**Kick-off: wheeled telescopic bomb disposal manipulator**

Our customer supplies equipment to police and army bomb squads. Its crews need to pick up, carry and set down suspect objects from a distance. We are to build a hand-guided telescopic manipulator on wheels, with a powered gripper and a live picture for the operator. The customer services what it sells, so repairs must need only ordinary tools and parts it can buy. Plan for 600 a year.

**Handling**
- Lift 20 kg drawn in and 11.5 kg at full reach, from the floor upward.
- At full reach, keep at least 3.2 m between the hand on the controls and the object.
- One operator; no more than 350 N of effort.
- Grip objects up to 180 mm wide, with 280 N on each side. Hold them if power fails.
- Approach from above or from the front, and turn the grip to any angle, a full turn within 12 s.
- Jaws change without tools.

**Size and structure**
- Pass a 600 mm doorway.
- Total mass no more than 20 kg.
- Pack into a vehicle locker 1.55 m long inside.
- Working height adjusts by at least 130 mm.
- The wheel support takes 1,000 N downward.
- The crews' carrying slings use 25 mm webbing.

**Power and safety**
- 12 V, five hours of watching with occasional gripping. The vehicles' chargers give 12 V, 3 A.
- An emergency stop kills all motion but leaves the picture on.
- Meet the ventilation standard for whatever battery is chosen.
- Works in rain, on streets and rough ground.

**Cost**
Production cost of EUR 3,200 or less, complete with screen and battery. Spend where it buys reach or lifting capacity, and save elsewhere.

Processes and suppliers are open.

## Design

## What the load does to a long pole

The long case governs the bending. At full reach the claw's axis is 3.20 m ahead of the wheels: 11.5 kg × 9.81 × 3.20 m = 361 N m. Head and stages bring this to about 480 N m. Drawn in, 20 kg acts at 1.25 m and gives only 246 N m.

One kilogram more in the head costs the operator 9.81 × 3.2 / 1.6 = 20 N at the rear end. So the head stays light, and heavy things go behind the wheels.

## Layout: a lever on two wheels

| Choice | Taken | Alternative | Why it loses |
|---|---|---|---|
| Support | Post on two wheels, as a fulcrum | Four-wheel carriage with lifting arm | Needs a lift drive, with its mass and cost |
| Telescope | Two stages of 975 mm | One stage of 1,950 mm | With 200 mm overlap its tube is 2.15 m; the locker is 1.55 m |
| Telescope's three tubes | Carbon | 6061 aluminium, same sections | 0.9 kg more, and only 1.3 to yield with the claw level |
| Rear tube | 7075 aluminium | Carbon | Costs more, and saves mass where mass helps |
| Grip motor | Fixed, pulling a rod through a hollow spindle | Turning with the claw | Needs slip rings for motor current, in the rain |
| Head pitch | By hand, pinned at 0, 45 and 90° | Third motor | More mass at the worst place |

The rear tube reaches 1.6 m behind the wheels. Battery, box and steel weight hang near its end and, with the tube, give back about 95 N m. The operator presses (480 − 95) / 1.6 ≈ 240 N with the pole level and the claw down. Lifting off the floor with the post at its lowest, the tipped pole shortens the hand's lever to 1.51 m, which takes some 270 N. With the claw level as well, the load lies 0.25 m further out and the lever is 1.43 m: some 305 N. With the post fully raised, these two become some 285 and 335 N. Drawn in with the claw level, 20 kg then takes some 325 N, because the pole tips about 31°.

Those last two cases set the tube's length. At 1.4 m they would take 400 and 410 N. The further 0.2 m lengthens the hand's lever from 1.17 to 1.36 m at full reach and from 0.82 to 0.99 m drawn in, and the weight that moves back with it gives some 15 N m more: (400 × 1.17 − 15) / 1.36 = 333 N and (410 × 0.82 − 14) / 0.99 = 325 N.

## Pole, clamps and post

The carbon tubes are 45/41, 39/35 and 33/29 mm. The main tube's section modulus is 2,780 mm³, so 480 N m gives about 173 MPa at the post, and some 185 MPa with the claw level. The tip should sag some 300 mm, an estimate; the operator takes it up by tipping the pole.

Each carbon tube carries a bonded collar with four fingers, which a band and hand screw draw onto the next stage or the head's neck. Phenolic guides run on a 4 mm rib, so the head cannot roll. Bronze rings stop each stage with 200 mm still inside.

The post telescopes over 150 mm in 50 mm steps on a 6 mm pin. At 1,000 N the pin sees 18 MPa in double shear. The 24 × 3 mm axle tube sees 500 N × 202 mm / 928 mm³ = 109 MPa at the tee, against 240 MPa yield.

The pole parts at a screwed coupling behind the post. A 70 mm pilot carries the bending there, and the nut only holds the halves together.

## Two motions through one spindle

**Turning.** The motor gives 0.32 N m. Through a 36:1 worm stage at 0.39 efficiency that is 4.5 N m, rated at 4.4. Lightly loaded, the claw turns at 6 rpm; near the rated torque it is slower. With the claw level, the motor turns 20 kg held up to 22 mm off centre. The single-start worm locks itself.

With the claw level, 20 kg loads the two spindle bearings, 25 mm apart, with about 1.8 and 1.6 kN. Static safety is about 3.

**Gripping.** The crank lever is 42 mm and the jaw lever 123 mm, so each jaw gets 0.171 of the rod's pull. The brief's 280 N needs 1,640 N. The motor gives 0.14 N m × 36 × 0.39 = 1.97 N m at a bronze nut on a 10 × 2 screw: 2,000 N rated, or 342 N a jaw. The current cut-off, at 2.8 A, ends the grip at 1,700 N, or 290 N.

The worm has a single start for the sake of a hot motor. With two starts that would stall near 256 N a jaw; with one it could reach 256 × (36 × 0.39) / (18 × 0.55) = 363 N, so it gets to the cut-off as a cold one does. The price is half the speed: the full stroke takes some 19 s.

The screw's lead angle is 4°, below the friction angle of 7° at 0.12, so it holds without power. A thrust bearing at the rod's end lets the claw turn while the rod stands still.

A 35 mm stroke swings the fingers 47° and opens the jaws 201 mm. Finger and outer link form a parallelogram, which keeps the jaws parallel.

**Pitch.** With the claw level, 20 kg and the head put about 58 N m on the lock pin, 14 mm from the pivot. That is 4.1 kN, or 73 MPa in each shear plane if the pin counts as solid.

## Making 600 a year

| Pieces | Material | Process and what it asks |
|---|---|---|
| Telescope's three tubes | Carbon | Bought and drilled; the two that slide are ground outside |
| Collars, neck, coupling | 6061, 7075 | Turned; a collar's two bores share a chucking |
| Clamps, fork, housings | 6061 | Milled; inside corners take the cutter's radius |
| Yoke, fingers, links | 6061 | Laser-cut flat; pivot holes reamed |
| Battery box | 5052 | Laser-cut, folded, welded, powder coated |
| Spindle, rod, pins | Stainless 303 | Turned |
| Worms | C45 | Turned, induction hardened, journals ground |
| Nut, slider, bushes | Phosphor bronze | Turned or milled |
| Cable cover | ASA | Moulded in a two-plate tool; 2° draft |
| Jaw pads | NBR | Compression moulded |

The cost aim decides three things: a flat-plate claw instead of milled fingers, an aluminium rear tube, and a lead battery. The battery's 2.65 kg also works as counterweight.

Wheels, gear motors, worm wheels, bearings, camera, monitor and connectors are bought, which also suits the customer's workshop.

## Power and cables

Monitor and camera draw 8 W, or 40 Wh in five hours. The 12 V 9 Ah battery holds 108 Wh. It needs two openings of 0.6 cm² under IEC 62485-2; each vent has 1.2 cm².

The stop switch drops a master relay that feeds only the motors. The charging lead has its own 3 A fuse.

The head's cable runs inside the pole, as a 5.5 mm coiled cord in the telescope. The guides are funnelled so that the coil slides through. Coupling and head each have a plug. No cable crosses the turning axis.

## Assembly and service

1. Bond guides and stops, anchor the coil in the front tube, nest the tubes, then bond on the collars.
2. Build the head on the bench: spindle, worms, motors, end block, then the claw.
3. Hang the head in the fork, and push the neck home until its plug mates, then screw in its catch.
4. Wire the box; clamp box, controls and monitor to the rear tube.
5. Join both halves and the post.

Jaws come off with thumb screws. The end cover opens the head's wiring.

## Check against the brief

| Target | Verdict |
|---|---|
| 20 kg in, 11.5 kg out | Bearings met on paper, at a static safety of 3. Tubes not shown until the supplier's strength, holes included, stands against 185 MPa; the collars' slit 2 mm noses take up to some 2 kN and must be worked out; hold of the hand clamps and the jaw pads to be tested |
| From the floor | Met with the claw down; the pole tips 8° at full reach, 19° drawn in. With the claw level, end block and camera bracket touch the ground while the jaws' middle is still some 0.15 m up at full reach, or 0.1 m drawn in; low objects then need the 45° setting, and the customer must say whether that will do |
| 3.2 m to the controls | Met: 3.7 m from the release button to the near side of a 180 mm object |
| 350 N effort | Met on paper with the claw down: 240 N, or 270 to 285 N off the floor by post height, at the very end of the tube. Not yet shown with the claw level, where estimates pass only narrowly, and to be measured: some 305 to 335 N off the floor at full reach, and some 325 N with 20 kg drawn in and the post raised |
| 180 mm opening | Met: 201 mm |
| 280 N a side | To be tested, cold and hot: 290 N on paper, a thin margin that hangs on the friction in worm and screw. A hot motor reaches the same 290 N on paper, as it should stall only near 363 N |
| Holds without power | Met for the drive: the screw locks itself. How far the force sinks as the rubber pads relax is to be measured |
| Approach; turn in 12 s | Met: 0, 45 and 90°, endless turning, 10 s with the load centred; but 20 kg held level must lie within 22 mm of the turning axis. That stays open: a stronger motor, or the customer's word that crews can centre it |
| Jaws without tools | Met |
| 600 mm doorway | Met: 504 mm over the hub screws |
| 20 kg mass | Met: 17.0 kg planned; the pieces add up nearer 17.9 kg, to be weighed |
| 1.55 m locker | Met for length: longest module, the rear half, 1.44 m |
| 130 mm height range | Met: 150 mm |
| 1,000 N on the support | Met: 109 MPa in the axle tube |
| 25 mm webbing | Met: 30 mm slots |
| 12 V, 5 h, 3 A charger | Five hours met on paper: 40 of 108 Wh. Charger not shown: such batteries usually take 0.3 × 9 = 2.7 A, so choose one rated for 3 A, and a fuse with some margin |
| Stop leaves the picture on | Met |
| Battery ventilation | Openings met: 1.2 cm² against 0.6 cm². Spark distance missed: the standard asks at least 28.8 × ∛(8 × 9) = 120 mm from the cells' vents, and the drive board's relays and the main switch are nearer; they must move out or behind a tight wall |
| Rain, streets, rough ground | To be tested |
| Repair with ordinary tools and parts | Met for screwed and bought parts; warming a bonded collar off its tube is to be tested |
| EUR 3,200 | Not costed, so parts and work must be priced before release; served by the flat claw, aluminium rear tube, lead battery and bought drives |

Three more weak spots stay open. The tip sags at full reach; the customer must say whether crews can work with some 300 mm. A 20 kg load needs a friction of 196 / (2 × 290) = 0.34 at the pads, with the motor hot or cold. The wheels have no brake, so the operator must hold the pole; whether slopes call for one is also a question to the customer.

Besides the open rows above, three points still hold up the release:

1. Measure the effort on the first pole with the claw level and the post raised. Some 335 N at full reach and 325 N drawn in are too close to 350 N to go unmeasured, and drawn in the hand starts some 1.6 m above the floor.
2. Check the claw for a higher pull, and only then raise the cut-off toward 363 N a jaw; the model doesn't have this yet. A thin object at the pads' lower edge already puts 290 × 43 / 8.5 ≈ 1,500 N on each outer link and its pins, and a cold motor would pull some 3,000 N if the cut-off failed.
3. Test the pads' hold with 20 kg on smooth, wet and dirty objects, with the claw down and also level with a jaw on each side, where the load pulls along the pads' ribs. At 290 N a jaw it takes the friction of 0.34; at 363 N it would take 196 / (2 × 363) = 0.27.

design.py (build123d, millimetres) builds the pieces and their assembly, and ends with product, the parts list, where each made piece names the folder of its shop programs. Its other words: bodies: what moves as one, the first standing still; joins: how the copies of a body hold; joints: a tree, each at 0 in the pose drawn; stops: copies that meet at the end of a range; loops: pins that close a linkage; couples: gears, screws, belts and cables; rolls: how it runs on the floor; cables: drawn only; order: each copy with the way it comes from, and how far; show: about six seconds of the product at work; stands: false if it is held, hung or bolted down; along: threaded on before the wire is fixed; carries: the load of its use; yearly: how many are made in a year; spec: the ratings, loads, sizes and flows of such a product; turn: leaves its place by turning; drives: what moves each axis; tools: tool points with their payload. Part 1 of 4:

FILE: design.py
"""Wheeled telescopic bomb disposal manipulator: a carbon pole on a post and two wheels, with an electric claw."""

import math

from build123d import *


# ---------------------------------------------------------------- standard parts and fits
PITCH = {2.5: 0.45, 3: 0.5, 4: 0.7, 5: 0.8, 6: 1.0, 8: 1.25}  # metric coarse
CLEAR = {2.5: 2.7, 3: 3.4, 4: 4.5, 5: 5.5, 6: 6.6, 8: 9}  # clearance holes
CAP_HEAD = {2.5: 4.5, 3: 5.5, 4: 7, 5: 8.5, 6: 10}  # ISO 4762
BUTTON_HEAD = {3: (5.7, 1.65), 4: (7.6, 2.2), 5: (9.5, 2.75), 6: (10.5, 3.3)}  # ISO 7380
SUNK_HEAD = {3: 6.72, 4: 8.96}  # ISO 10642
E_CLIP = {4: (9, 0.7), 6: (12, 0.7), 7: (14, 0.9)}  # DIN 6799: outside, thickness
BEARING = {"6001": (12, 28, 8), "6005": (25, 47, 12), "6905": (25, 42, 9), "7902": (15, 28, 7), "6900": (10, 22, 6), "695": (5, 13, 4)}
GLUE, RUN, PRESS, LEAD = 0.1, 0.04, 0.02, 0.5  # glue line, running play and interference on a diameter; lead-in chamfer
JOURNAL = 0.01  # what a bearing's pressed journal has over its bore
SLIT, BLEND, RING_BLEND = 2, 6.5, 4.5  # saw cut, and inside corners of long clamps and of rings
GASKET_T, GASKET_SET = 1, 0.85  # flat gaskets, free and squeezed

# ---------------------------------------------------------------- wheels and post
WHEEL_D, TRACK, TYRE_W = 300, 440, 42
AXLE_Z = WHEEL_D / 2
RIM_R, RIM_IN, RIM_W, SPOKES, SPOKE_W, SPOKE_T = 108, 89, 32, 6, 17, 20
HUB_D, HUB_W = 44, 52
AXLE_D, AXLE_WALL, STUB_IN, STUB_COLLAR = 24, 3, 40, 4
AXLE_L = TRACK - HUB_W - 2 * STUB_COLLAR
POST_D, POST_WALL = 36, 2.8
INNER_D, INNER_WALL, INNER_L = 30, 3, 410  # inner post
TEE_HALF, TEE_SPIGOT = 18, 34
POST_FOOT = AXLE_Z + TEE_HALF
POST_PIN_UP, POST_STEP, POST_RISE = 39, 50, 150  # row of holes and travel
KEY_UP, KEY_SCREW, KEY_SLOT = 215, 3, 4  # key screw on the far side
LOCK_PIN_D, LOCK_PIN_TIP, LOCK_HOLE, POST_GRIP, PITCH_GRIP, PIN_OUT = 6, 7, 6.2, 40, 45, 55

# ---------------------------------------------------------------- pole
POLE_Z = 735
MAIN, MID, TIP = (45, 41), (39, 35), (33, 29)  # carbon tubes outside and inside
RIB_W, RIB_H = 4, 0.8  # key rib in the two outer tubes
STROKE, OUT, OVERLAP = 975, 318, 200  # each stage: its travel, how far it is out, what stays inside at full reach
COLLAR_L, COLLAR_SOCKET, COLLAR_WALL, NOSE_WALL, NOSE_FROM, NOSE_SLIT = 62, 32, 4.5, 2, 36, 3.2
COLLAR_SCREW, PEG_HOLE = 9, 4.1  # two M4 screws, with their tips in the tube's wall, clock a collar while its bond cures
COLLAR_X = [822 + k * (COLLAR_L + OUT) for k in range(3)]
BAND_W, BAND_WALL, BAND_SCREW, BAND_LUG, LUG_W = 16, 3.5, 7, 16, 22
GUIDE_L, GUIDE_SPIGOT, GUIDE_PLAY, GUIDE_BORES, GUIDE_LIP, GUIDE_TAPER = 12, 24, 0.2, (30, 25.5), 0.8, 6  # guide plugs
STOP_W, STOP_T, STOP_GAP = 25, 0.8, 5  # pull-out stops
STAGE_REAR = [x + COLLAR_L - OVERLAP - STROKE + OUT for x in COLLAR_X[:2]]
STAGE_L = COLLAR_X[1] + COLLAR_SOCKET - STAGE_REAR[0] - GUIDE_L
STOP_AT = OVERLAP - (COLLAR_L - COLLAR_SOCKET) - STOP_W
JOINT_X, SLEEVE_D, SLEEVE_L, SLEEVE_FLOOR, SLEEVE_THREAD, UNION_PITCH = -298, 52, 133, 5, 14, 1.5
UNION_D, UNION_L, UNION_LIP, UNION_GROOVE, FLANGE_D, FLANGE_T = 59, 44, 4, (13, 17), 49.5, 4
PILOT_D, PILOT_L, SPIGOT_NECK, SPIGOT_END, DOWEL_R, DOWEL_IN = 32, 70, 16, 100, 20, 6  # inside of the coupling
CABLE_BORE, SOCKET_THREAD = 12, 9  # through the neck; the depth of a socket's seat
GLAND_WAY, GLAND_THREAD = 14, 10  # from a socket to the M12 x 1.5 seat of the gland that grips its cord
MAIN_X = JOINT_X + SLEEVE_FLOOR
MAIN_L = COLLAR_X[0] + COLLAR_SOCKET - MAIN_X
REAR_X, REAR_WALL, END_CAP_T = -1600, 2.5, 5
REAR_L = JOINT_X - SPIGOT_NECK - REAR_X
REAR_BORE = MAIN[0] - 2 * REAR_WALL
END_CAP_PLAY, END_SPIGOT, TRAY_L, BULKHEAD_T, TRAY_DROP, TRAY_LEDGE, TRAY_RELIEF = 0.3, 14, 68, 8, 11, 12, 2.5  # the junction's tray on the end cap
END_CAP_L, TRAY_MIDDLE = END_SPIGOT + TRAY_L + BULKHEAD_T, END_SPIGOT + TRAY_L / 2
END_CAP_SCREWS, BULKHEAD_GLANDS = [(-1, 0, 0), (0, -1, 0)], [(2, s * 10) for s in (1, -1)]  # screws underneath and on the far side; glands of coupling lead and control loom
JUNCTION, JUNCTION_R, JUNCTION_HOLES = (60, 28, 1.6), 2, [(-26, 0), (26, 0)]  # junction board
JUNCTION_PLUGS = {"trunk": (0, 0), "lead": (-3.75, -8), "loom": (5, 8)}
CLAMP_BORE, CLAMP_R = MAIN[0] + 0.05, 27
EAR_Y, EAR_OUT = 32, 39  # pinch screws beside the pole
SADDLE_L, SOCKET_D, SOCKET_TOP, SOCKET_END, SADDLE_SLIT = 47, 46, -27, -61, 9
POST_L = POLE_Z + SOCKET_TOP - POST_FOOT
SOCKET_SCREW, SOCKET_FLAT = -46, 22  # cross screw on the far side
STRAP_AT = [(-1026, 52), (97, 123)]  # sling anchors: place on the pole, lean of the plate
RING_W, RING_EAR, RING_SCREW, ANCHOR_T = 12, 14, 35, 3

# ---------------------------------------------------------------- controls and monitor
CONTROL_X, CONTROL_L, CONTROL_W, CONTROL_TOP, CONTROL_FLOOR, CONTROL_WALL = -636, 64, 50, 52, 26, 3
CONTROL_Z, CONTROL_LID_T, CONTROL_EARS, WIRE_HOLE = 39, 4, (-16, 2), 12
LID_SCREWS = [(sx * (CONTROL_L / 2 - 4), sy * (CONTROL_W / 2 - 4)) for sx in (-1, 1) for sy in (-1, 1)]
TOGGLE_Y, STOP_X, ENABLE_X, PINCH_X = 8, -4, 12, 18  # toggles at the rear, the stop on the far face and the release on the near one
CONTROL_LID_Z = CONTROL_TOP + GASKET_SET
STAND_AT, STAND_D, STAND_STEP, STAND_PIVOT, KNUCKLE_T = (10, 5), 32, 13, 26, 10
MONITOR_W, MONITOR_H, MONITOR_T, MONITOR_LEAN, MONITOR_SWIVEL = 168, 108, 15, 40, -6
ARM_SEAT, ARM_REACH, ARM_T = 26, 88, 12  # the monitor's back and middle from the knuckle; the arm's thickness

# ---------------------------------------------------------------- battery box
BOX_X, BOX_DROP, BOX_L, BOX_W, BOX_H, SHEET, BEND_R = -1424, 40, 85, 220, 150, 3, 3
HANGER_L, HANGER_FOOT, HANGER_EARS = 34, 40, (-10, 15)
HANGER_SCREWS = [(sx * 9, sy * 14) for sx in (-1, 1) for sy in (-1, 1)]
FRAME_T, FRAME_W, FRAME_SCREW, WELD_GAP = 6, 10, 5.5, 0.1  # the frame that the lid seals on
BOX_REAR = FRAME_T - BOX_L / 2
BOX_LID_X = -BOX_L / 2 - GASKET_SET
BOX_SCREWS = [((BOX_W - 2 * FRAME_SCREW) * (i / 3 - 0.5), (BOX_H - 2 * FRAME_SCREW) * (k - 1) / 2 - BOX_H / 2) for i in range(4) for k in range(3) if k != 1 or i in (0, 3)]
WEIGHT, WEIGHT_SEAT, BATTERY, BATTERY_Y = (70, 190, 20), 5, (65, 151, 94), 10  # counterweight and battery
WEIGHT_Z = -BOX_H + SHEET + GASKET_SET
BATTERY_Z = WEIGHT_Z + WEIGHT[2] - WEIGHT_SEAT
WEIGHT_SCREWS = [(sx * 22, sy * 70) for sx in (-1, 1) for sy in (-1, 1)]
STRAP_W, STRAP_T, STRAP_FOOT, STRAP_PLAY, FOAM_T, FOAM_SQUEEZE = 20, 2, 16, 0.5, 8, 2.6
STRAP_HALF = BATTERY[1] / 2 + STRAP_PLAY
STRAP_H = BATTERY[2] + FOAM_T - FOAM_SQUEEZE
STRAP_SCREW, PAD_L = STRAP_HALF + 11, BATTERY[1] - 10
BOARD, BOARD_R, BOARD_X, BOARD_Z, BOARD_UP = (72, 96, 1.6), 2, 1, -54, 10  # drive board
BOARD_HOLES = [(sx * (BOARD[0] / 2 - 4), sy * (BOARD[1] / 2 - 4)) for sx in (-1, 1) for sy in (-1, 1)]
BOARD_PLUGS = {"battery": (-21.5, 41.5), "switch": (8.5, 42), "charge": (-25.5, 31), "power": (-9, -41.5), "signals": (17.5, -42)}
BOX_SOCKET, BOX_GLAND, BOX_SWITCH = (20, -110), (24, -102), (-86, -114)
# Six cells of 9 Ah on boost charge need 22 litres of air an hour, by an inlet and an outlet of 0.6 cm2 each (IEC 62485-2).
VENT_D, VENT_BORE, VENT_LOW, VENT_HIGH = 20, 13, (-52, -120), (-12, -21)  # inlet low in the lid, outlet under the roof on the far side

# ---------------------------------------------------------------- fork and head; head sizes count from the claw's axis, HEAD_DROP under the pole's height
HEAD_X, HEAD_DROP, FORK_X, FORK_Z = 1889, 3, 1700, 1  # the end block stands HEAD_DROP clear of the fork
NECK_D, NECK_SPIGOT, NECK_IN, NECK_PILOT = 37, 28.8, 88, 16
NECK_KEY_L, NECK_KEY_AT = 20, -13  # key in the front collar's top slit
NECK_X = COLLAR_X[2] + COLLAR_L
NECK_L = FORK_X - NECK_X
CATCH_AT, CATCH_D, CATCH_REACH, CATCH_STROKE = 23, 5, 10.5, 5  # sprung catch in the front collar's far side
NECK_PLUG_L, NECK_SEAL_L, COIL_ANCHOR_L, COIL_ANCHOR_SCREW = 13, 10, 30, -16  # the coil's front end and the neck's plug
COIL_ANCHOR_X = NECK_X - NECK_IN - NECK_PLUG_L
MATE_SEAT, MATE_FLANGE, MATE_NOSE, MATE_KEY = 16, (28, 2), 14, 2  # the blind-mating pair: seat, flange, nose and key
MATE_SCREWS = [(11.2 * math.cos(math.radians(a)), 11.2 * math.sin(math.radians(a))) for a in (-75, 75)]  # from the top, so that a flange fits with its key up only
NECK_SLOT, NECK_SCREWS = (12, 42, 8), [(a * 6, b * 11.5) for a in (-1, 1) for b in (-1, 1)]
PIVOT_X, PIVOT_Z, PIVOT_D, LOCK_R, PITCH_RANGE = -31, FORK_Z + HEAD_DROP, 8, 14, 90
HEEL_DROP, WEB_FROM, WEB_TO = 7, 31, 39  # under and behind the pivot, the lug's heel meets a web between the cheeks
CHEEK_R, CHEEK_T, FORK_GAP, FORK_ROOT, FORK_BLEND, LUG_T, LUG_R = 17, 6, 30.4, 12, 5.5, 30, 20
FORK_L = HEAD_X + PIVOT_X - FORK_X
FORK_W = FORK_GAP + 2 * CHEEK_T
HOUSING_HALF, HOUSING_R, HOUSING_FRONT, HOUSING_REAR = 37, 22, 27, -27
HOUSING_FOOT, HOUSING_STEP, HOUSING_TOP, SHOULDER_X, SHOULDER_R = -82, -17, -1, -7.5, 5.5
PLATE_T, CAP_D, CAP_T, TURRET_D, TURRET_TOP, LID_T = 4, 32, 4, 30, 26, 3
PLATE_SCREWS = [(x, s * y) for x, y in ((18, 24), (-14, 30)) for s in (-1, 1)]
CAP_SCREWS = [(21.5, 0), (0, 24), (0, -24)]
TURRET_SCREWS = [(0, 10), (0, -10)]
COVER_X, COVER_D, COVER_RIBS, COVER_Z, COVER_FOOT, COVER_WALL, DRAFT = 1737, 34, 7, 11, 3, 2.5, 2
COVER_L = HEAD_X + PIVOT_X - (TURRET_TOP + LID_T - PIVOT_Z) - COVER_X
COVER_SCREWS = [(COVER_L * k / COVER_RIBS, s * (FORK_W - CHEEK_T) / 2) for k in (1, COVER_RIBS - 2) for s in (-1, 1)]

# ---------------------------------------------------------------- drives: two worm stages, all inside
MODULE, TEETH, WORM_D, FACE, BACKLASH, TURN_STARTS, GRIP_STARTS = 1, 36, 12, 8, 0.08, 1, 1
WORM_Y, WORM_PITCH = (MODULE * TEETH + WORM_D) / 2, math.pi * MODULE
WHEEL_OUT, HOB_OVER, TIP_RELIEF = MODULE * (TEETH + 2.5), 3, 0.2  # over a wheel's rim; a gap wraps the worm this much wider, and eases off toward the tips
WORM_HALF, WORM_BEVEL, WORM_NECK, WORM_BODY, WORM_FRONT, WORM_END, WORM_SCREW, WORM_BORE = 8, 1.5, -19, 13, 12, -37, -33, 16
WORM_GAP = WORM_PITCH / 2 + BACKLASH - 2.5 * MODULE * math.tan(math.radians(20))
TURN_Z, GRIP_Z = -61, -33
DRIVES = [(-WORM_Y, TURN_Z), (WORM_Y, GRIP_Z)]  # turn, grip
TIE_AT = (0, (TURN_Z + GRIP_Z) / 2)
MOTOR_D, MOTOR_L, MOTOR_SHAFT, MOTOR_BOSS, MOTOR_SCREW, MOTOR_X = 28, 84, 4, 10, 11.5, -41
CYLINDER_D, CYLINDER_WALL, CYLINDER_SPIGOT, END_X, END_L, END_FLOOR, END_R = 32, 1.5, 3, -149, 30, 6, 17
CYLINDER_X = MOTOR_X + CYLINDER_SPIGOT
BLOCK_SCREWS = [(s * WORM_Y, TIE_AT[1] - s * 11) for s in (-1, 1)]
BLOCK_DOWELS, BLOCK_DOWEL_IN = [(s * 13, TIE_AT[1] - s * 10) for s in (-1, 1)], 4
GLAND_AT, GROMMET_AT, LIMIT_GROMMET_AT, GROMMET_HOLE, LEAD_HOLE = (-19, -28), (-24, -61), (-1, -25.5), 10, 16  # each hole passes its lead's plug
END_SCREWS = [(34, -25), (-9.5, -19.5), (-30, -39), (-31, -72), (0, -62.5)]
END_COVER_T = 3
END_COVER_X = END_X - END_L - GASKET_SET
HEAD_BOARD, HEAD_BOARD_R, HEAD_BOARD_OFF, HEAD_BOARD_UP = (48, 26, 1.6), 3, 4, 5
HEAD_BOARD_HOLES = [(-20, 9), (20, 9)]
HEAD_PLUGS = {"lead": (0, 8.5), "grip": (-14, -6), "limit": (-3, -6), "camera": (6, -6), "turn": (16, -6)}
CAMERA_PIVOT, CAMERA_Y, CAMERA_DIP, CAMERA_OFF = (-182, -74), 6, 40, (31, -10)
CAMERA_D, CAMERA_L, HOLDER_D, HOLDER_SIDE, BRACKET_T = 20, 30, 26, 8, 5
BRACKET_SCREWS = [(CAMERA_Y + KNUCKLE_T / 2, z) for z in (-37, -46)]
SPINDLE_SEAT, SPINDLE_D, SPINDLE_NOSE, SPINDLE_STEP, SPINDLE_FOOT = 25, 40, 24, -102, -110
SEAL_D, SEAL_OUT, RAM_D, RAM_SPIGOT, WIPER = 30, 37, 15, 13, (19, 3)
SPINDLE_COLLAR = HOUSING_FOOT - PLATE_T - 0.5
NUT_T, THRUST, KEY, KEY_SEAT = 4, (17, 30, 4), (6, 4, 14), 2.5  # spindle nut; thrust bearing; the turn wheel's key
SPINDLE_TOP = GRIP_Z - FACE / 2 - THRUST[2]
NUT_Z = SPINDLE_TOP - NUT_T
SEAT_LOW, SEAT_HIGH = HOUSING_FOOT + 1.5, NUT_Z - BEARING["6905"][2]
HUB_FOOT = SEAT_LOW + BEARING["6005"][2]
KEY_Z = (HUB_FOOT + SEAT_HIGH) / 2
KEY_W, KEYSEAT, NUT_KEY_L = 3, 1.8, 7  # the small keys of neck and grip nut
CAP_FOOT, CAP_RELIEF = GRIP_Z + FACE / 2 + 2, (24, 0.6)  # the cap's shoulder bears on the nut bearing's outer ring only
GRIP_NUT_FOOT, GRIP_NUT_TOP = SPINDLE_TOP + 0.2, CAP_FOOT + BEARING["7902"][2]
SCREW_D, SCREW_LEAD, ROD_D, ROD_TOP, ROD_THREAD_END, SLIDER_H = 10, 2, 8, 23.5, -42, 7
ROD_END_D, ROD_COLLAR_D, ROD_COLLAR, ROD_RELIEF = 7, 12, -48, 4
SLOT, SLOT_X, SLOT_R, MAGNET, BUFFER = (24.4, 11), -1.7, 4.5, (5, 10), (10, 1.5)  # the slider's way lies to the rear, so that the magnet reaches out over the nut's steel bearing
LIMIT_AT, LIMIT_TIP, LIMIT_L = (-2, -22.5), -16.5, 25  # the limit switch is screwed in or out until the jaws stop fully open

# ---------------------------------------------------------------- claw, in its own plane: distance from the axis, height
YOKE_TOP, YOKE_GAP, YOKE_SCREW, PLATE = -88, 21, (13, -95), 4
YOKE_T = 6  # the yoke's arch bears the grip and, with the claw lying level, the load's moment too
YOKE_HOLES = [(32 + 16 * k, -102 - 9 * k) for k in range(3)]
FINGER_AT, LINK_AT, CRANK_AT, TIP_AT, STUD_AT = (66, -134), (80, -116), (24, -120), (31, -257), (51, -175)
HEEL_AT = (TIP_AT[0] + LINK_AT[0] - FINGER_AT[0], TIP_AT[1] + LINK_AT[1] - FINGER_AT[1])
CORE, CORE_PLAY, LINK_T, PIN_D, BUSH_D = 12, 0.2, 6, 6, 8
FINGER_GAP = CORE + CORE_PLAY
CROSSHEAD_H, CROSSHEAD_HUB, GRIP_STROKE = 13, (22, 20), 35
SWIVEL_Z, SWIVEL_T = CRANK_AT[1] - CROSSHEAD_H / 2, 5
JAW, JAW_Z, PAD_T, LEG_X, LEG_T = (36, 42, 9), -279, 3, 10, 14
PAD_RIBS, PAD_GROOVE = 7, (4, 2, 1.2)  # a groove's mouth, floor and depth

BASE = (Align.CENTER, Align.CENTER, Align.MIN)
UNDER = (Align.CENTER, Align.CENTER, Align.MAX)
X, Y, Z = Vector(1, 0, 0), Vector(0, 1, 0), Vector(0, 0, 1)
EYE = "eye"


# ================================================================ sketches and features
def outline(*corners, plane=Plane.XY):
    """A face round corners, anticlockwise: (x, y), (x, y, fillet), or (x, y, radius, EYE) to wrap a circle."""
    nodes = [(Vector(*c[:2]), c[2] if len(c) > 2 else 0, len(c) > 3) for c in corners]
    runs = []
    for (a, ra, eye_a), (b, rb, eye_b) in zip(nodes, nodes[1:] + nodes[:1]):
        side = (b - a).normalized().rotate(Axis.Z, math.degrees(math.asin((ra * eye_a - rb * eye_b) / (b - a).length)) - 90)
        runs.append([a + side * ra * eye_a, b + side * rb * eye_b])
    ways, edges = [(b - a).normalized() for a, b in runs], []
    for k, (at, r, eye) in enumerate(nodes):
        if r and not eye:
            back = r * math.tan(math.radians(ways[k - 1].get_angle(ways[k])) / 2)
            runs[k - 1][1], runs[k][0] = at - ways[k - 1] * back, at + ways[k] * back
        if r:
            edges.append(Edge.make_tangent_arc(runs[k - 1][1], ways[k - 1], runs[k][0]))
    return plane * Face(Wire(edges + [Edge.make_line(a, b) for a, b in runs]))


def section(*corners):
    """The half section of a turned piece about Z: (radius, z), or (radius, z, chamfer)."""
    points, out = [Vector(*c[:2]) for c in corners], []
    for k, (c, p) in enumerate(zip(corners, points)):
        out += [p + (q - p).normalized() * c[2] for q in (points[k - 1], points[(k + 1) % len(points)])] if len(c) > 2 else [p]
    return Plane.XZ * Face(Wire.make_polygon(out))


def hole(at, along, d, depth, lead=0):
    with Locations(Plane(at, z_dir=along)):
        Cylinder(d / 2, depth, align=BASE, mode=Mode.SUBTRACT)
        if lead:
            Cone(d / 2 + lead, d / 2, lead, align=BASE, mode=Mode.SUBTRACT)


def tapped(at, along, m, depth):
    """A blind thread, with its core hole three pitches deeper."""
    hole(at, along, m, depth)
    hole(at, along, m - PITCH[m], depth + 3 * PITCH[m])


def block(a, b, mode=Mode.ADD):
    with Locations(tuple(map(min, a, b))):
        Box(*(abs(v - u) for u, v in zip(a, b)), align=Align.MIN, mode=mode)


def boss(at, along, d, length):
    with Locations(Plane(at, z_dir=along)):
        Cylinder(d / 2, length, align=BASE)


def prism(face, along, length, mode=Mode.ADD):
    extrude(face, amount=length, dir=along, mode=mode)


def across(x):
    """The plane across the pole at x, drawn in y and z."""
    return Plane.YZ.offset(x)


def beside(y):
    """The upright plane along the pole at y, drawn in x and z."""
    return Plane.XZ.offset(-y)


def hexagon(flats, z=0):
    return Plane.XY.offset(z) * Face(Wire.make_polygon([Vector(flats / math.sqrt(3), 0).rotate(Axis.Z, 60 * k) for k in range(6)]))


def ring(bore, d, length, z=0, edge=0):
    with BuildPart() as p:
        broken = (edge,) if edge else ()
        revolve(section((bore / 2, z, *broken), (d / 2, z, *broken), (d / 2, z + length, *broken), (bore / 2, z + length, *broken)), Axis.Z)
    return p.part


# ================================================================ bought: fasteners, bearings, seals
def cap_screw(m, length):
    with BuildPart() as p:
        revolve(section((0, -length), (m / 2, -length, 0.12 * m), (m / 2, 0), (CAP_HEAD[m] / 2, 0), (CAP_HEAD[m] / 2, m, 0.1 * m), (0, m)), Axis.Z)
        prism(hexagon(0.8 * m, m), -Z, 0.55 * m, Mode.SUBTRACT)
    return p.part


def button_screw(m, length):
    d, h = BUTTON_HEAD[m]
    with BuildPart() as p:
        revolve(section((0, -length), (m / 2, -length, 0.12 * m), (m / 2, 0), (d / 2, 0), (d / 2, 0.15 * h), (0.4 * d, 0.6 * h), (0.25 * d, h), (0, h)), Axis.Z)
        prism(hexagon(0.6 * m, h), -Z, 0.6 * h, Mode.SUBTRACT)
    return p.part


def sunk_screw(m, length):
    with BuildPart() as p:
        revolve(section((0, -length), (m / 2, -length, 0.1 * m), (m / 2, (m - SUNK_HEAD[m]) / 2), (SUNK_HEAD[m] / 2, 0), (0, 0)), Axis.Z)
        prism(hexagon(0.5 * m + 0.5), -Z, 0.43 * m, Mode.SUBTRACT)
    return p.part


def set_screw(m, length):
    with BuildPart() as p:
        revolve(section((0, -length), (m / 2, -length, 0.12 * m), (m / 2, 0), (0, 0)), Axis.Z)
        prism(hexagon(m / 2), -Z, 0.39 * length, Mode.SUBTRACT)
    return p.part


def thumb_screw(length):
    with BuildPart() as p:
        revolve(section((0, -length), (2.5, -length, 0.6), (2.5, 0), (4, 0), (4, 7), (6.5, 7, 0.6), (6.5, 15, 0.6), (0, 15)), Axis.Z)
        with Locations((0, 0, 7)), PolarLocations(6.7, 18):
            Cylinder(0.6, 8, align=BASE, mode=Mode.SUBTRACT)
        prism(hexagon(4, 15), -Z, 4, Mode.SUBTRACT)
    return p.part


def nut(m, flats, height):
    with BuildPart() as p:
        prism(hexagon(flats), Z, height)
        hole((0, 0, 0), Z, m, height)
    return p.part


def dowel(d, length):
    with BuildPart() as p:
        revolve(section((0, 0), (d / 2, 0, d / 10), (d / 2, length, d / 10), (0, length)), Axis.Z)
    return p.part


def e_clip(groove):
    d, t = E_CLIP[groove]
    with BuildPart() as p:
        Cylinder(d / 2, t, align=BASE)
        hole((0, 0, 0), Z, groove, t)
        block((0, -0.4 * groove, 0), (d, 0.4 * groove, t), Mode.SUBTRACT)
    return p.part


def bearing_rings(name):
    bore, d, w = BEARING[name]
    race = bore + 0.32 * (d - bore)
    return ring(bore, race, w), ring(race + 0.5, d, w)


def make_standoff():
    """Blind, so that the wall stays tight; z = 0 is the wall's outside."""
    with BuildPart() as p:
        Cylinder(2.1, BOARD_UP, align=BASE)
        hole((0, 0, BOARD_UP), -Z, 3, 6.5)
    return p.part


def make_catch():
    with BuildPart() as p:
        revolve(section((0, 0.1 - COLLAR_WALL), (4, 0.1 - COLLAR_WALL), (4, 0), (4.5, 0), (4.5, 9), (0, 9)), Axis.Z)
        prism(hexagon(10), Z, 4)
        hole((0, 0, -COLLAR_WALL), Z, CATCH_D, 20)
    return p.part


def make_catch_pin():
    r = (CATCH_D - RUN) / 2
    with BuildPart() as p:
        revolve(section((0, -CATCH_REACH), (r, -CATCH_REACH, 0.6), (r, 9), (5, 9), (5, 13), (9, 16), (9, 20, 1.5), (0, 20)), Axis.Z)
    return p.part


def lock_pin(grip):
    """Its balls lie just beyond the grip."""
    end = -grip - LOCK_PIN_TIP
    with BuildPart() as p:
        revolve(section((0, end), (LOCK_PIN_D / 2, end, 1), (LOCK_PIN_D / 2, 0), (4.5, 0), (4.5, 4), (3.5, 7), (3.5, 16), (6, 19), (6, 22), (2.5, 22), (2.5, 25, 0.5), (0, 25)), Axis.Z)
    return p.part


def make_clamp_lever():
    with BuildPart() as p:
        revolve(section((0, -25), (4, -25, 0.8), (4, 0), (6.5, 0), (6.5, 6), (8, 6), (8, 20, 1.5), (0, 20)), Axis.Z)
        prism(outline((2, 9), (48, 41, 3, EYE), (2, 18), plane=beside(-3)), Y, 6)
    return p.part


# ================================================================ bought: electrics
def make_gland():
    with BuildPart() as p:
        revolve(section((3.5, -8), (6, -8), (6, 5.5), (8.35, 5.5), (8.35, 16), (7.9, 18), (6, 22), (3.5, 22)), Axis.Z)
        prism(hexagon(15), Z, 3.5)
        hole((0, 0, 0), Z, 7, 4)
    return p.part


def make_socket():
    with BuildPart() as p:
        revolve(section((0, -8), (8, -8), (8, 0), (9.5, 0), (9.5, 2), (7, 2), (7, 9, 0.5), (0, 9)), Axis.Z)
    return p.part


def make_plug():
    with BuildPart() as p:
        revolve(section((0, 9), (7, 9), (7, 2), (9, 2, 0.5), (9, 13, 0.5), (7.5, 13), (7.5, 24), (5, 30), (0, 30)), Axis.Z)
    return p.part


def make_neck_socket():
    """Its flange's two screws clock it; its keyway lies on top, and flares to take the plug's key."""
    (d, t), body, nose, way = MATE_FLANGE, (MATE_SEAT - 0.1) / 2, MATE_NOSE / 2, MATE_KEY / 2 + 0.1
    with BuildPart() as p:
        revolve(section((0, -8), (body, -8, LEAD), (body, 0), (d / 2, 0), (d / 2, t), (nose, t), (nose, 9, LEAD), (0, 9)), Axis.Z)
        prism(outline((-way, t), (way, t), (way, 7), (2 * way, 9), (-2 * way, 9), (-way, 7), plane=across(nose - 1.2)), X, 2, Mode.SUBTRACT)
        for x, y in MATE_SCREWS:
            hole((x, y, 0), Z, CLEAR[2.5], t)
    return p.part


def make_neck_plug():
    """Clocked like its socket. It has no locking ring, and mates as the neck is pushed home."""
    (d, t), body, mouth, face = MATE_FLANGE, (MATE_SEAT - 0.1) / 2, (MATE_NOSE + 0.1) / 2, NECK_PLUG_L
    with BuildPart() as p:
        revolve(section((0, 9.5), (mouth, 9.5), (mouth, 2.5, 0.8), (8.5, 2.5), (8.5, face - t), (d / 2, face - t), (d / 2, face), (body, face), (body, face + 8, LEAD), (0, face + 8)), Axis.Z)
        block((mouth - 1, -MATE_KEY / 2, 3.5), (mouth + 0.5, MATE_KEY / 2, 9.5))
        for x, y in MATE_SCREWS:
            hole((x, y, face), -Z, CLEAR[2.5], t)
    return p.part


def make_vent():
    r, bore = VENT_D / 2, VENT_BORE / 2
    with BuildPart() as p:
        revolve(section((bore, -8), (r, -8, LEAD), (r, 3), (8.5, 3), (8.5, 10.5), (12, 10.5), (12, 5.5), (13.5, 5.5), (13.5, 12, 1), (0, 12), (0, 10.5), (bore, 10.5)), Axis.Z)
        prism(hexagon(24), Z, 3)
        hole((0, 0, 0), Z, VENT_BORE, 3)
        with Locations((0, 0, 6)), PolarLocations(0, 2, angular_range=180):
            Box(VENT_D, 7, 4.5, align=BASE, mode=Mode.SUBTRACT)
    return p.part


def make_charge_plug():
    with BuildPart() as p:
        revolve(section((0, 0), (3, 0), (5.5, 8), (5.5, 26, 1), (0, 26)), Axis.Z)
    return p.part


def grommet(wall):
    """Slit, so that it goes round its lead after the plug has passed the hole, which then holds it shut."""
    r = GROMMET_HOLE / 2
    with BuildPart() as p:
        revolve(section((1.5, -1.5), (r - 0.4, -1.5), (r + 0.6, 0), (r, 0), (r, wall), (r + 1.5, wall), (r + 1.5, wall + 1.5, 0.5), (1.5, wall + 1.5)), Axis.Z)
        block((0, -0.05, -2), (GROMMET_HOLE, 0.05, wall + 2), Mode.SUBTRACT)
    return p.part


def make_buffer():
    d, t = BUFFER
    with BuildPart() as p:
        revolve(section((0, -t), (0.42 * d, -t), (d / 2, 0), (0, 0)), Axis.Z)
    return p.part


def make_bushing():
    with BuildPart() as p:
        revolve(section((4.5, -8), (WIRE_HOLE / 2, -8, 0.5), (WIRE_HOLE / 2, 0), (7.5, 0), (7.5, 1.5, 0.5), (4.5, 1.5, 0.5)), Axis.Z)
    return p.part


def make_toggle():
    with BuildPart() as p:
        revolve(section((0, -3), (3, -3), (3, 5), (1.35, 5), (1.6, 14.7, 0.8), (0, 14.7)), Axis.Z)
        block((-6.5, -4, -13), (6.5, 4, -3))
        block((-5, -0.4, -18.1), (5, 0.4, -13))
    return p.part


def make_push_button():
    with BuildPart() as p:
        revolve(section((0, -14), (5, -14), (5, -7), (6, -7), (6, 0), (7, 0), (7, 2, 0.5), (4.5, 2), (4.5, 5, 0.5), (0, 5)), Axis.Z)
        block((-3, -0.3, -19.1), (3, 0.3, -14))
    return p.part


def make_stop_button():
    with BuildPart() as p:
        revolve(section((0, -24), (7, -24), (7, -8), (8, -8), (8, 0), (9.5, 0), (9.5, 3), (6, 3), (6, 7), (11, 7), (11, 11), (8, 14), (0, 14)), Axis.Z)
    return p.part


def make_main_switch():
    with BuildPart() as p:
        revolve(section((0, -20), (7, -20), (7, -10), (8, -10), (8, 0), (9.5, 0), (9.5, 2, 0.8), (6, 2), (6, 3, 0.4), (0, 3)), Axis.Z)
        block((-4, -2.4, -26), (4, 2.4, -20))
    return p.part


def make_battery():
    with BuildPart() as p:
        Box(*BATTERY, align=BASE)
        fillet(p.edges().filter_by(Axis.Z), 3)
        for x in (-23, 23):
            block((x - 3, 6 - BATTERY[1] / 2, BATTERY[2]), (x + 3, 16 - BATTERY[1] / 2, BATTERY[2] + 5))
    return p.part


def make_monitor():
    """Its back on z = 0, with the 1/4-20 socket in the middle."""
    with BuildPart() as p:
        Box(MONITOR_W, MONITOR_H, MONITOR_T, align=BASE)
        fillet(p.edges().filter_by(Axis.Z), 6)
        chamfer(p.edges().group_by(Axis.Z)[0], 4)
        fillet(p.edges().group_by(Axis.Z)[-1], 1)
        block((-77, -40, MONITOR_T - 1.5), (77, 47, MONITOR_T), Mode.SUBTRACT)
        with Locations((0, -47, MONITOR_T)), GridLocations(14, 0, 5, 1):
            Cylinder(2.5, 1, align=BASE)
        hole((0, 0, 0), Z, 6.35, 8)
    return p.part


def make_screen():
    with BuildPart() as p:
        block((-77, -40, MONITOR_T - 1.5), (77, 47, MONITOR_T - 0.5))
    return p.part


def make_monitor_screw():
    with BuildPart() as p:
        revolve(section((0, -16), (3.175, -16, 0.6), (3.175, 0), (7, 0, 0.5), (7, 6, 0.8), (0, 6)), Axis.Z)
    return p.part


def make_camera():
    with BuildPart() as p:
        revolve(section((0, -CAMERA_L / 2 + 2), (CAMERA_D / 2, -CAMERA_L / 2 + 2, 0.5), (CAMERA_D / 2, CAMERA_L / 2, 0.5), (7, CAMERA_L / 2), (7, CAMERA_L / 2 - 1.5), (4, CAMERA_L / 2 - 1.5), (2.5, CAMERA_L / 2 - 0.5), (0, CAMERA_L / 2 - 0.2)), Axis.Z)
    return p.part


def make_motor():
    """Planetary gear motor: its face on z = 0, with two M3 holes and a pilot."""
    r = MOTOR_D / 2
    with BuildPart() as p:
        revolve(section((0, -MOTOR_L - 2), (5, -MOTOR_L - 2), (5, -MOTOR_L), (r - 0.2, -MOTOR_L, 1), (r - 0.2, -36), (r, -36), (r, 0, 0.3), (MOTOR_BOSS / 2 - RUN, 0), (MOTOR_BOSS / 2 - RUN, 2), (0, 2)), Axis.Z)
        hole((0, 0, 2), -Z, MOTOR_SHAFT + RUN, 12)
        for y in (-MOTOR_SCREW, MOTOR_SCREW):
            hole((0, y, 0), -Z, 3, 7)
    return p.part


def make_motor_shaft():
    with BuildPart() as p:
        revolve(section((0, -10), (MOTOR_SHAFT / 2, -10), (MOTOR_SHAFT / 2, 12, 0.3), (0, 12)), Axis.Z)
        block((1.5, -2, 4), (3, 2, 12), Mode.SUBTRACT)
    return p.part


# ================================================================ wheels, axle and post
def make_tyre():
    r, half = WHEEL_D / 2, TYRE_W / 2
    with BuildPart() as p:
        revolve(outline((RIM_R, -RIM_W / 2 + 2), (RIM_R + 9, -half, 16), (r, -half, half - 0.5), (r, half, half - 0.5), (RIM_R + 9, half, 16), (RIM_R, RIM_W / 2 - 2), plane=Plane.XZ), Axis.Z)
        for z, top in ((-11, r - 4), (-4, r - 1.6), (4, r - 1.6), (11, r - 4)):
            revolve(section((top - 1, z - 0.8), (r + 1, z - 0.8), (r + 1, z + 0.8), (top - 1, z + 0.8)), Axis.Z, mode=Mode.SUBTRACT)
    return p.part


def make_wheel_centre():
    seat, w = BEARING["6001"][1] - 2 * PRESS, BEARING["6001"][2]
    half = [(seat / 2 - 2, HUB_W / 2 - w), (seat / 2, HUB_W / 2 - w), (seat / 2, HUB_W / 2, LEAD), (HUB_D / 2 - 3, HUB_W / 2, 1), (HUB_D / 2, SPOKE_T / 2 + 3), (HUB_D / 2 + 4, SPOKE_T / 2),
            (RIM_IN + 1, SPOKE_T / 2), (RIM_R - 8, RIM_W / 2 - 2), (RIM_R - 6, RIM_W / 2), (RIM_R, RIM_W / 2)]
    side = math.radians(180 / SPOKES)
    apex = SPOKE_W / 2 / math.sin(side)
    corner = (apex + 0.82 * RIM_IN * math.cos(side), 0.82 * RIM_IN * math.sin(side))
    window = outline((apex, 0, 12), (corner[0], -corner[1], 16), (RIM_IN + 2, 0, 50), (*corner, 16), plane=Plane.XY.offset(-RIM_W))
    with BuildPart() as p:
        revolve(section(*half, *[(c[0], -c[1], *c[2:]) for c in half[::-1]]), Axis.Z)
        for k in range(SPOKES):
            prism(window.rotate(Axis.Z, k * 360 / SPOKES), Z, 2 * RIM_W, Mode.SUBTRACT)
        for z in (-SPOKE_T / 2, SPOKE_T / 2):
            with Locations((0, 0, z)), PolarLocations(58, SPOKES, 180 / SPOKES):
                Box(52, 6, 8, mode=Mode.SUBTRACT)
    return p.part


def make_axle_tube():
    with BuildPart() as p:
        Cylinder(AXLE_D / 2, AXLE_L)
        Cylinder(AXLE_D / 2 - AXLE_WALL, AXLE_L, mode=Mode.SUBTRACT)
        hole((-AXLE_D, 0, 0), X, 5, 2 * AXLE_D)
    return p.part


def make_stub_axle():
    """z = 0 is the end of the axle tube; the journal takes two 6001 bearings."""
    plug, journal, end = (AXLE_D - 2 * AXLE_WALL - GLUE) / 2, BEARING["6001"][0] / 2, STUB_COLLAR + HUB_W - 0.2
    with BuildPart() as p:
        revolve(section((0, -STUB_IN), (plug, -STUB_IN, 1), (plug, 0), (AXLE_D / 2, 0), (AXLE_D / 2, STUB_COLLAR / 2, LEAD), (8, STUB_COLLAR / 2), (8, STUB_COLLAR), (journal, STUB_COLLAR), (journal, end, LEAD), (0, end)), Axis.Z)
        tapped((0, 0, end), -Z, 6, 13)
    return p.part


def make_hub_spacer():
    return ring(12.3, 16, HUB_W - 2 * BEARING["6001"][2], edge=0.3)


def make_hub_washer():
    return ring(CLEAR[6], 16, 2.5, edge=0.3)


def make_tee():
    spigot = (INNER_D - 2 * INNER_WALL - GLUE) / 2
    with BuildPart() as p:
        revolve(section((0, -TEE_HALF), (POST_D / 2, -TEE_HALF, 2), (POST_D / 2, TEE_HALF, 0.3), (spigot, TEE_HALF), (spigot, TEE_HALF + TEE_SPIGOT, 1), (0, TEE_HALF + TEE_SPIGOT)), Axis.Z)
        hole((0, -POST_D, 0), Y, AXLE_D + GLUE, 2 * POST_D)
        hole((-POST_D, 0, 0), X, 5 - PRESS, 2 * POST_D)
    return p.part


def make_inner_post():
    with BuildPart() as p:
        Cylinder(INNER_D / 2, INNER_L, align=BASE)
        hole((0, 0, 0), Z, INNER_D - 2 * INNER_WALL, INNER_L)
        for up in range(0, POST_RISE + 1, POST_STEP):
            hole((-INNER_D, 0, POST_PIN_UP + up), X, LOCK_HOLE, 2 * INNER_D)
        prism(outline((0, KEY_UP, KEY_SLOT / 2, EYE), (0, KEY_UP + POST_RISE - (KEY_SLOT - KEY_SCREW) / 2, KEY_SLOT / 2, EYE), plane=beside(0)), Y, INNER_D, Mode.SUBTRACT)
    return p.part


def make_outer_post():
    with BuildPart() as p:
        Cylinder(POST_D / 2, POST_L, align=BASE)
        hole((0, 0, 0), Z, POST_D - 2 * POST_WALL, POST_L)
        hole((-POST_D, 0, POST_PIN_UP), X, LOCK_HOLE, 2 * POST_D)
        hole((0, 0, KEY_UP), Y, KEY_SCREW, POST_D)
        hole((0, -POST_D, POST_L + SOCKET_SCREW - SOCKET_TOP), Y, 5.2, 2 * POST_D)
    return p.part


def pinch(length, side, low, high, m, screws, head_on_top=True):
    """Bores a pole clamp along x, and slits the ears on its side between the heights low and high."""
    middle = (low + high) / 2
    hole((-length / 2, 0, 0), X, CLAMP_BORE, length, LEAD)
    hole((length / 2, 0, 0), -X, CLAMP_BORE, LEAD, LEAD)
    block((-length, 0, middle - SLIT / 2), (length, side * 2 * EAR_OUT, middle + SLIT / 2), Mode.SUBTRACT)
    way = Z if head_on_top else -Z
    for x in screws:
        hole((x, side * EAR_Y, middle), way, CLEAR[m], high - low)
        hole((x, side * EAR_Y, middle), -way, m, high - low)


def clamp_ears(side, low, high, x):
    corners = [(0, low), (EAR_OUT, low, 3), (EAR_OUT, high, 3), (0, high)]
    return outline(*[(side * c[0], *c[1:]) for c in corners[::side]], plane=across(x))


def blend(p, axis, radius):
    """Rounds the inside corners that run along the axis, as the cutter leaves them."""
    def hollow(edge):
        probes = [Plane(edge @ 0.5, z_dir=axis.direction).from_local_coords((0.2 * math.cos(a), 0.2 * math.sin(a), 0)) for a in (k * math.pi / 9 + 0.05 for k in range(18))]
        return sum(p.part.is_inside(q) for q in probes) > 9
    fillet([e for e in p.edges().filter_by(axis) if hollow(e)], radius)


def make_saddle():
    low, high, half = SADDLE_SLIT - LUG_W / 2, SADDLE_SLIT + LUG_W / 2, SOCKET_D / 2 + 0.2
    with BuildPart() as p:
        boss((-SADDLE_L / 2, 0, 0), X, 2 * CLAMP_R, SADDLE_L)
        block((-SADDLE_L / 2, -half, 0), (SADDLE_L / 2, half, SOCKET_TOP - 3))
        prism(clamp_ears(1, low, high, -SADDLE_L / 2), X, SADDLE_L)
        blend(p, Axis.X, BLEND)
        boss((0, 0, SOCKET_END), Z, SOCKET_D, SOCKET_TOP - 3 - SOCKET_END)
        block((-half, SOCKET_FLAT, SOCKET_END), (half, SOCKET_D, SOCKET_TOP - 3), Mode.SUBTRACT)
        hole((0, 0, SOCKET_END), Z, POST_D + GLUE, SOCKET_TOP - SOCKET_END, LEAD)
        hole((0, 0, SOCKET_SCREW), Y, 5.2, SOCKET_D)
        hole((0, 0, SOCKET_SCREW), -Y, 5, SOCKET_D)
        pinch(SADDLE_L, 1, low, high, 5, [0])
    return p.part


# ================================================================ telescope
def carbon_tube(size, length, rib):
    """Its collar sits on the far end."""
    d, bore = size
    with BuildPart() as p:
        Cylinder(d / 2, length, align=BASE)
        hole((0, 0, 0), Z, bore, length)
        if rib:
            block((bore / 2 - RIB_H, -RIB_W / 2, 0), (bore / 2 + 0.5, RIB_W / 2, length))
        hole((0, -d, length - COLLAR_SOCKET + COLLAR_SCREW), Y, PEG_HOLE, 2 * d)
    return p.part


def make_main_tube():
    return carbon_tube(MAIN, MAIN_L, True)


def make_middle_tube():
    return carbon_tube(MID, STAGE_L, True)


def make_front_tube():
    with BuildPart() as p:
        add(carbon_tube(TIP, STAGE_L, False))
        hole((0, 0, STAGE_L - COLLAR_SOCKET + CATCH_AT), -Y, CATCH_D + 1, TIP[0])
        hole((0, -TIP[0], COIL_ANCHOR_X + COIL_ANCHOR_SCREW - STAGE_REAR[1] - GUIDE_L), Y, PEG_HOLE, 2 * TIP[0])
    return p.part


def guide_plug(outer, inner, bore, ribbed):
    """z = 0 is the rear end of its tube. The notch runs on the outer tube's rib; a funnel at each end lifts the coil into the bore."""
    flange, spigot, half = (outer[1] - GUIDE_PLAY) / 2, (inner[1] - GLUE) / 2, RIB_W / 2 + 0.1
    with BuildPart() as p:
        revolve(section((bore / 2, 0), (flange - RIB_H - GUIDE_LIP, -GUIDE_L), (flange, -GUIDE_L, 0.3), (flange, 0), (spigot, 0), (spigot, GUIDE_SPIGOT, 0.3),
                        (spigot - GUIDE_LIP, GUIDE_SPIGOT), (bore / 2, GUIDE_SPIGOT - GUIDE_TAPER)), Axis.Z)
        block(((inner if ribbed else outer)[1] / 2 - RIB_H - 0.2, -half, -GUIDE_L), (outer[0], half, GUIDE_SPIGOT), Mode.SUBTRACT)
    return p.part


def make_middle_guide():
    return guide_plug(MAIN, MID, GUIDE_BORES[0], True)


def make_front_guide():
    return guide_plug(MID, TIP, GUIDE_BORES[1], False)


def socket_way(face, gland):
    """The bore from a socket's seat at face to a gland's at gland, as corners of a half section."""
    way = math.copysign(1, gland - face)
    seat, thread = face + way * SOCKET_THREAD, gland - way * GLAND_THREAD
    return [(6, gland), (6, thread), (GLAND_WAY / 2, thread), (GLAND_WAY / 2, seat + 3 * way), (7.5, seat + 3 * way), (7.5, seat), (8, seat), (8, face)]


def make_coil_anchor():
    """Holds the coil's front end in the front tube, with its socket facing the neck. With its two screws out it passes the front collar."""
    r, seat, way, thread = NECK_SPIGOT / 2, MATE_SEAT / 2, GLAND_WAY / 2, GLAND_THREAD - COIL_ANCHOR_L
    with BuildPart() as p:
        revolve(section((r, 0, LEAD), (r, -COIL_ANCHOR_L, 1), (6, -COIL_ANCHOR_L), (6, thread), (way, thread), (way, -SOCKET_THREAD), (seat, -SOCKET_THREAD), (seat, 0, 0.3)), Axis.Z)
        hole((0, -TIP[0], COIL_ANCHOR_SCREW), Y, 4, 2 * TIP[0])
        for x, y in MATE_SCREWS:
            tapped((x, y, 0), -Z, 2.5, 7)
    return p.part


def stop_radius(size):
    return (size[0] + GLUE) / 2


def stop_angle(size):
    return 360 - math.degrees(STOP_GAP / stop_radius(size))


def stop_ring(size):
    """A rolled strip; its gap passes the outer tube's rib."""
    r = stop_radius(size)
    with BuildPart() as p:
        revolve(section((r, 0), (r + STOP_T, 0), (r + STOP_T, STOP_W), (r, STOP_W)).rotate(Axis.Z, 180 - stop_angle(size) / 2), Axis.Z, stop_angle(size))
    return p.part


def make_middle_stop():
    return stop_ring(MID)


def make_front_stop():
    return stop_ring(TIP)

COLLARS = [(MAIN[0], MID[0]), (MID[0], TIP[0]), (TIP[0], NECK_SPIGOT)]  # what each sits on, and what it grips


def collar(on, grips):
    """Its socket is bonded to its own tube. Its nose is slit into four fingers, which a band draws onto the next."""
    sleeve, nose = on / 2 + COLLAR_WALL, grips / 2 + NOSE_WALL
    with BuildPart() as p:
        revolve(section(((on + GLUE) / 2, 0, LEAD), (sleeve, 0, LEAD), (sleeve, NOSE_FROM, 2), (nose, NOSE_FROM), (nose, COLLAR_L, 0.3),
                        ((grips + 0.06) / 2, COLLAR_L, 0.3), ((grips + 0.06) / 2, COLLAR_SOCKET), ((on + GLUE) / 2, COLLAR_SOCKET)), Axis.Z)
        with Locations((0, 0, NOSE_FROM)), PolarLocations(0, 2, angular_range=180):
            Box(2 * on, NOSE_SLIT, COLLAR_L, align=BASE, mode=Mode.SUBTRACT)
        hole((0, -on, COLLAR_SCREW), Y, 4, 2 * on)
    return p.part


def band(grips):
    nose = grips / 2 + NOSE_WALL
    with BuildPart() as p:
        Cylinder(nose + BAND_WALL, BAND_W, align=BASE)
        prism(outline((0, LUG_W / 2), (-nose - BAND_LUG, LUG_W / 2, 3), (-nose - BAND_LUG, -LUG_W / 2, 3), (0, -LUG_W / 2)), Z, BAND_W)
        blend(p, Axis.Z, RING_BLEND)
        hole((0, 0, 0), Z, 2 * nose + RUN, BAND_W, LEAD)
        block((0, -SLIT / 2, 0), (-2 * grips, SLIT / 2, BAND_W), Mode.SUBTRACT)
        hole((-nose - BAND_SCREW, 0, BAND_W / 2), Y, CLEAR[5], LUG_W)
        hole((-nose - BAND_SCREW, 0, BAND_W / 2), -Y, 5, LUG_W)
    return p.part


def make_main_collar():
    return collar(*COLLARS[0])


def make_middle_collar():
    return collar(*COLLARS[1])


def make_front_collar():
    with BuildPart() as p:
        add(collar(*COLLARS[2]))
        hole((0, 0, CATCH_AT), -Y, 8, TIP[0])
    return p.part


def make_main_band():
    return band(COLLARS[0][1])


def make_middle_band():
    return band(COLLARS[1][1])


def make_front_band():
    return band(COLLARS[2][1])


# ================================================================ coupling and rear tube; z = 0 is the joint's face
def make_coupling_sleeve():
    """A cup for the main tube. Its pilot carries the pole's bending moment, and has the coil's socket in its tip and the coil's gland in its root."""
    r, bore, relief, pilot = SLEEVE_D / 2, (MAIN[0] + GLUE) / 2, SLEEVE_THREAD + 4, (PILOT_D - 0.06) / 2
    with BuildPart() as p:
        revolve(section((pilot, -PILOT_L, 1.5), (pilot, 0, 0.6), (r, 0, 1), (r, SLEEVE_THREAD), (r - 1.1, SLEEVE_THREAD), (r - 1.1, relief), (r, relief),
                        (r, SLEEVE_L - 24), (r - 0.8, SLEEVE_L - 24), (r - 0.8, SLEEVE_L - 20), (r, SLEEVE_L - 20), (r, SLEEVE_L, 2), (bore, SLEEVE_L, LEAD), (bore, SLEEVE_FLOOR),
                        *socket_way(-PILOT_L, SLEEVE_FLOOR)), Axis.Z)
        hole((0, DOWEL_R, 0), Z, 3.2, SLEEVE_FLOOR)
    return p.part


def make_coupling_spigot():
    """Lines the rear tube and takes the pilot; its dowel keeps the two halves from turning."""
    spigot = (REAR_BORE - GLUE) / 2
    with BuildPart() as p:
        revolve(section((PILOT_D / 2, 0, 0.8), (FLANGE_D / 2, 0, 0.3), (FLANGE_D / 2, -FLANGE_T), (MAIN[0] / 2, -FLANGE_T), (MAIN[0] / 2, -SPIGOT_NECK),
                        (spigot, -SPIGOT_NECK), (spigot, -SPIGOT_END, 1), (PILOT_D / 2, -SPIGOT_END, LEAD)), Axis.Z)
        hole((0, DOWEL_R, 0), -Z, 3 - PRESS, DOWEL_IN)
        hole((0, DOWEL_R, 0), -Z, 2.8, DOWEL_IN + 1.5)
    return p.part


def make_coupling_nut():
    r, rear, major, (a, b) = UNION_D / 2, -FLANGE_T - UNION_LIP, SLEEVE_D / 2, UNION_GROOVE
    with BuildPart() as p:
        revolve(section((MAIN[0] / 2 + 0.15, rear, LEAD), (r, rear, 2), (r, a), (r - 1, a), (r - 1, b), (r, b), (r, rear + UNION_L, 1.5), (major + 0.3, rear + UNION_L, LEAD),
                        (major + 0.3, SLEEVE_THREAD), (major, SLEEVE_THREAD), (major, -1), (major + 0.3, -1), (major + 0.3, -FLANGE_T), (MAIN[0] / 2 + 0.15, -FLANGE_T)), Axis.Z)
    return p.part


def make_rear_tube():
    with BuildPart() as p:
        Cylinder(MAIN[0] / 2, REAR_L, align=BASE)
        hole((0, 0, 0), Z, REAR_BORE, REAR_L)
        hole((0, 0, CONTROL_X - REAR_X), X, WIRE_HOLE, MAIN[0])
        for way in END_CAP_SCREWS:
            hole((0, 0, END_SPIGOT / 2), way, CLEAR[4], MAIN[0])
    return p.part


def end_cap_blank():
    spigot = (REAR_BORE - END_CAP_PLAY) / 2
    with BuildPart() as p:
        revolve(section((6, -END_CAP_T), (MAIN[0] / 2, -END_CAP_T, 1.5), (MAIN[0] / 2, 0), (spigot, 0), (spigot, END_CAP_L, 1), (0, END_CAP_L), (0, END_SPIGOT), (6, END_SPIGOT)), Axis.Z)
    return p.part


def make_end_cap():
    """A tray for the junction board between two walls: the trunk's gland sits in the rear one, those of coupling lead and control loom in the front one."""
    spigot, front = (REAR_BORE - END_CAP_PLAY) / 2, END_SPIGOT + TRAY_L
    with BuildPart() as p:
        add(end_cap_blank())
        block((-TRAY_DROP, -MAIN[0], END_SPIGOT), (MAIN[0], MAIN[0], front), Mode.SUBTRACT)
        block((-TRAY_DROP - TRAY_RELIEF, -MAIN[0], END_SPIGOT + TRAY_LEDGE), (0, MAIN[0], front - TRAY_LEDGE), Mode.SUBTRACT)  # for the headers' pins
        for u, v in JUNCTION_HOLES:
            hole((0, v, TRAY_MIDDLE + u), -X, 3, MAIN[0])
        for x, y in BULKHEAD_GLANDS:
            hole((x, y, front), Z, 12, BULKHEAD_T)
        for way in map(Vector, END_CAP_SCREWS):
            tapped(way * spigot + Z * END_SPIGOT / 2, -way, 4, 9)
    return p.part


def make_junction_board():
    return bare_board(JUNCTION, JUNCTION_R, JUNCTION_HOLES)


def make_sling_ring():
    top = RING_SCREW + 6
    with BuildPart() as p:
        boss((-RING_W / 2, 0, 0), X, 2 * CLAMP_R - 2, RING_W)
        prism(outline((-RING_EAR / 2, 0), (RING_EAR / 2, 0), (RING_EAR / 2, top, 2), (-RING_EAR / 2, top, 2), plane=across(-RING_W / 2)), X, RING_W)
        blend(p, Axis.X, RING_BLEND)
        hole((-RING_W / 2, 0, 0), X, CLAMP_BORE, RING_W, LEAD)
        block((-RING_W, -SLIT / 2, 0), (RING_W, SLIT / 2, top), Mode.SUBTRACT)
        hole((0, 0, RING_SCREW), -Y, CLEAR[5], RING_EAR)
        hole((0, 0, RING_SCREW), Y, 5, RING_EAR)
    return p.part


def make_sling_plate():
    with BuildPart() as p:
        prism(outline((0, 0, 7, EYE), (15, -22, 5), (57, -22, 4), (57, 22, 4), (15, 22, 5)), Z, ANCHOR_T)
        prism(outline((49, -13, 2, EYE), (49, 13, 2, EYE)), Z, ANCHOR_T, Mode.SUBTRACT)  # for 25 mm webbing
        hole((0, 0, 0), Z, CLEAR[5], ANCHOR_T)
    return p.part


# ================================================================ controls and monitor
def control_room(z):
    x, y, inset = CONTROL_L / 2 - CONTROL_WALL, CONTROL_W / 2 - CONTROL_WALL, 5
    quarter = [(x, y - inset, 3.2), (x - inset, y - inset, 1.5), (x - inset, y, 3.2)]
    half = quarter + [(-a, b, r) for a, b, r in quarter[::-1]]
    return outline(*half, *[(-a, -b, r) for a, b, r in half], plane=Plane.XY.offset(z))
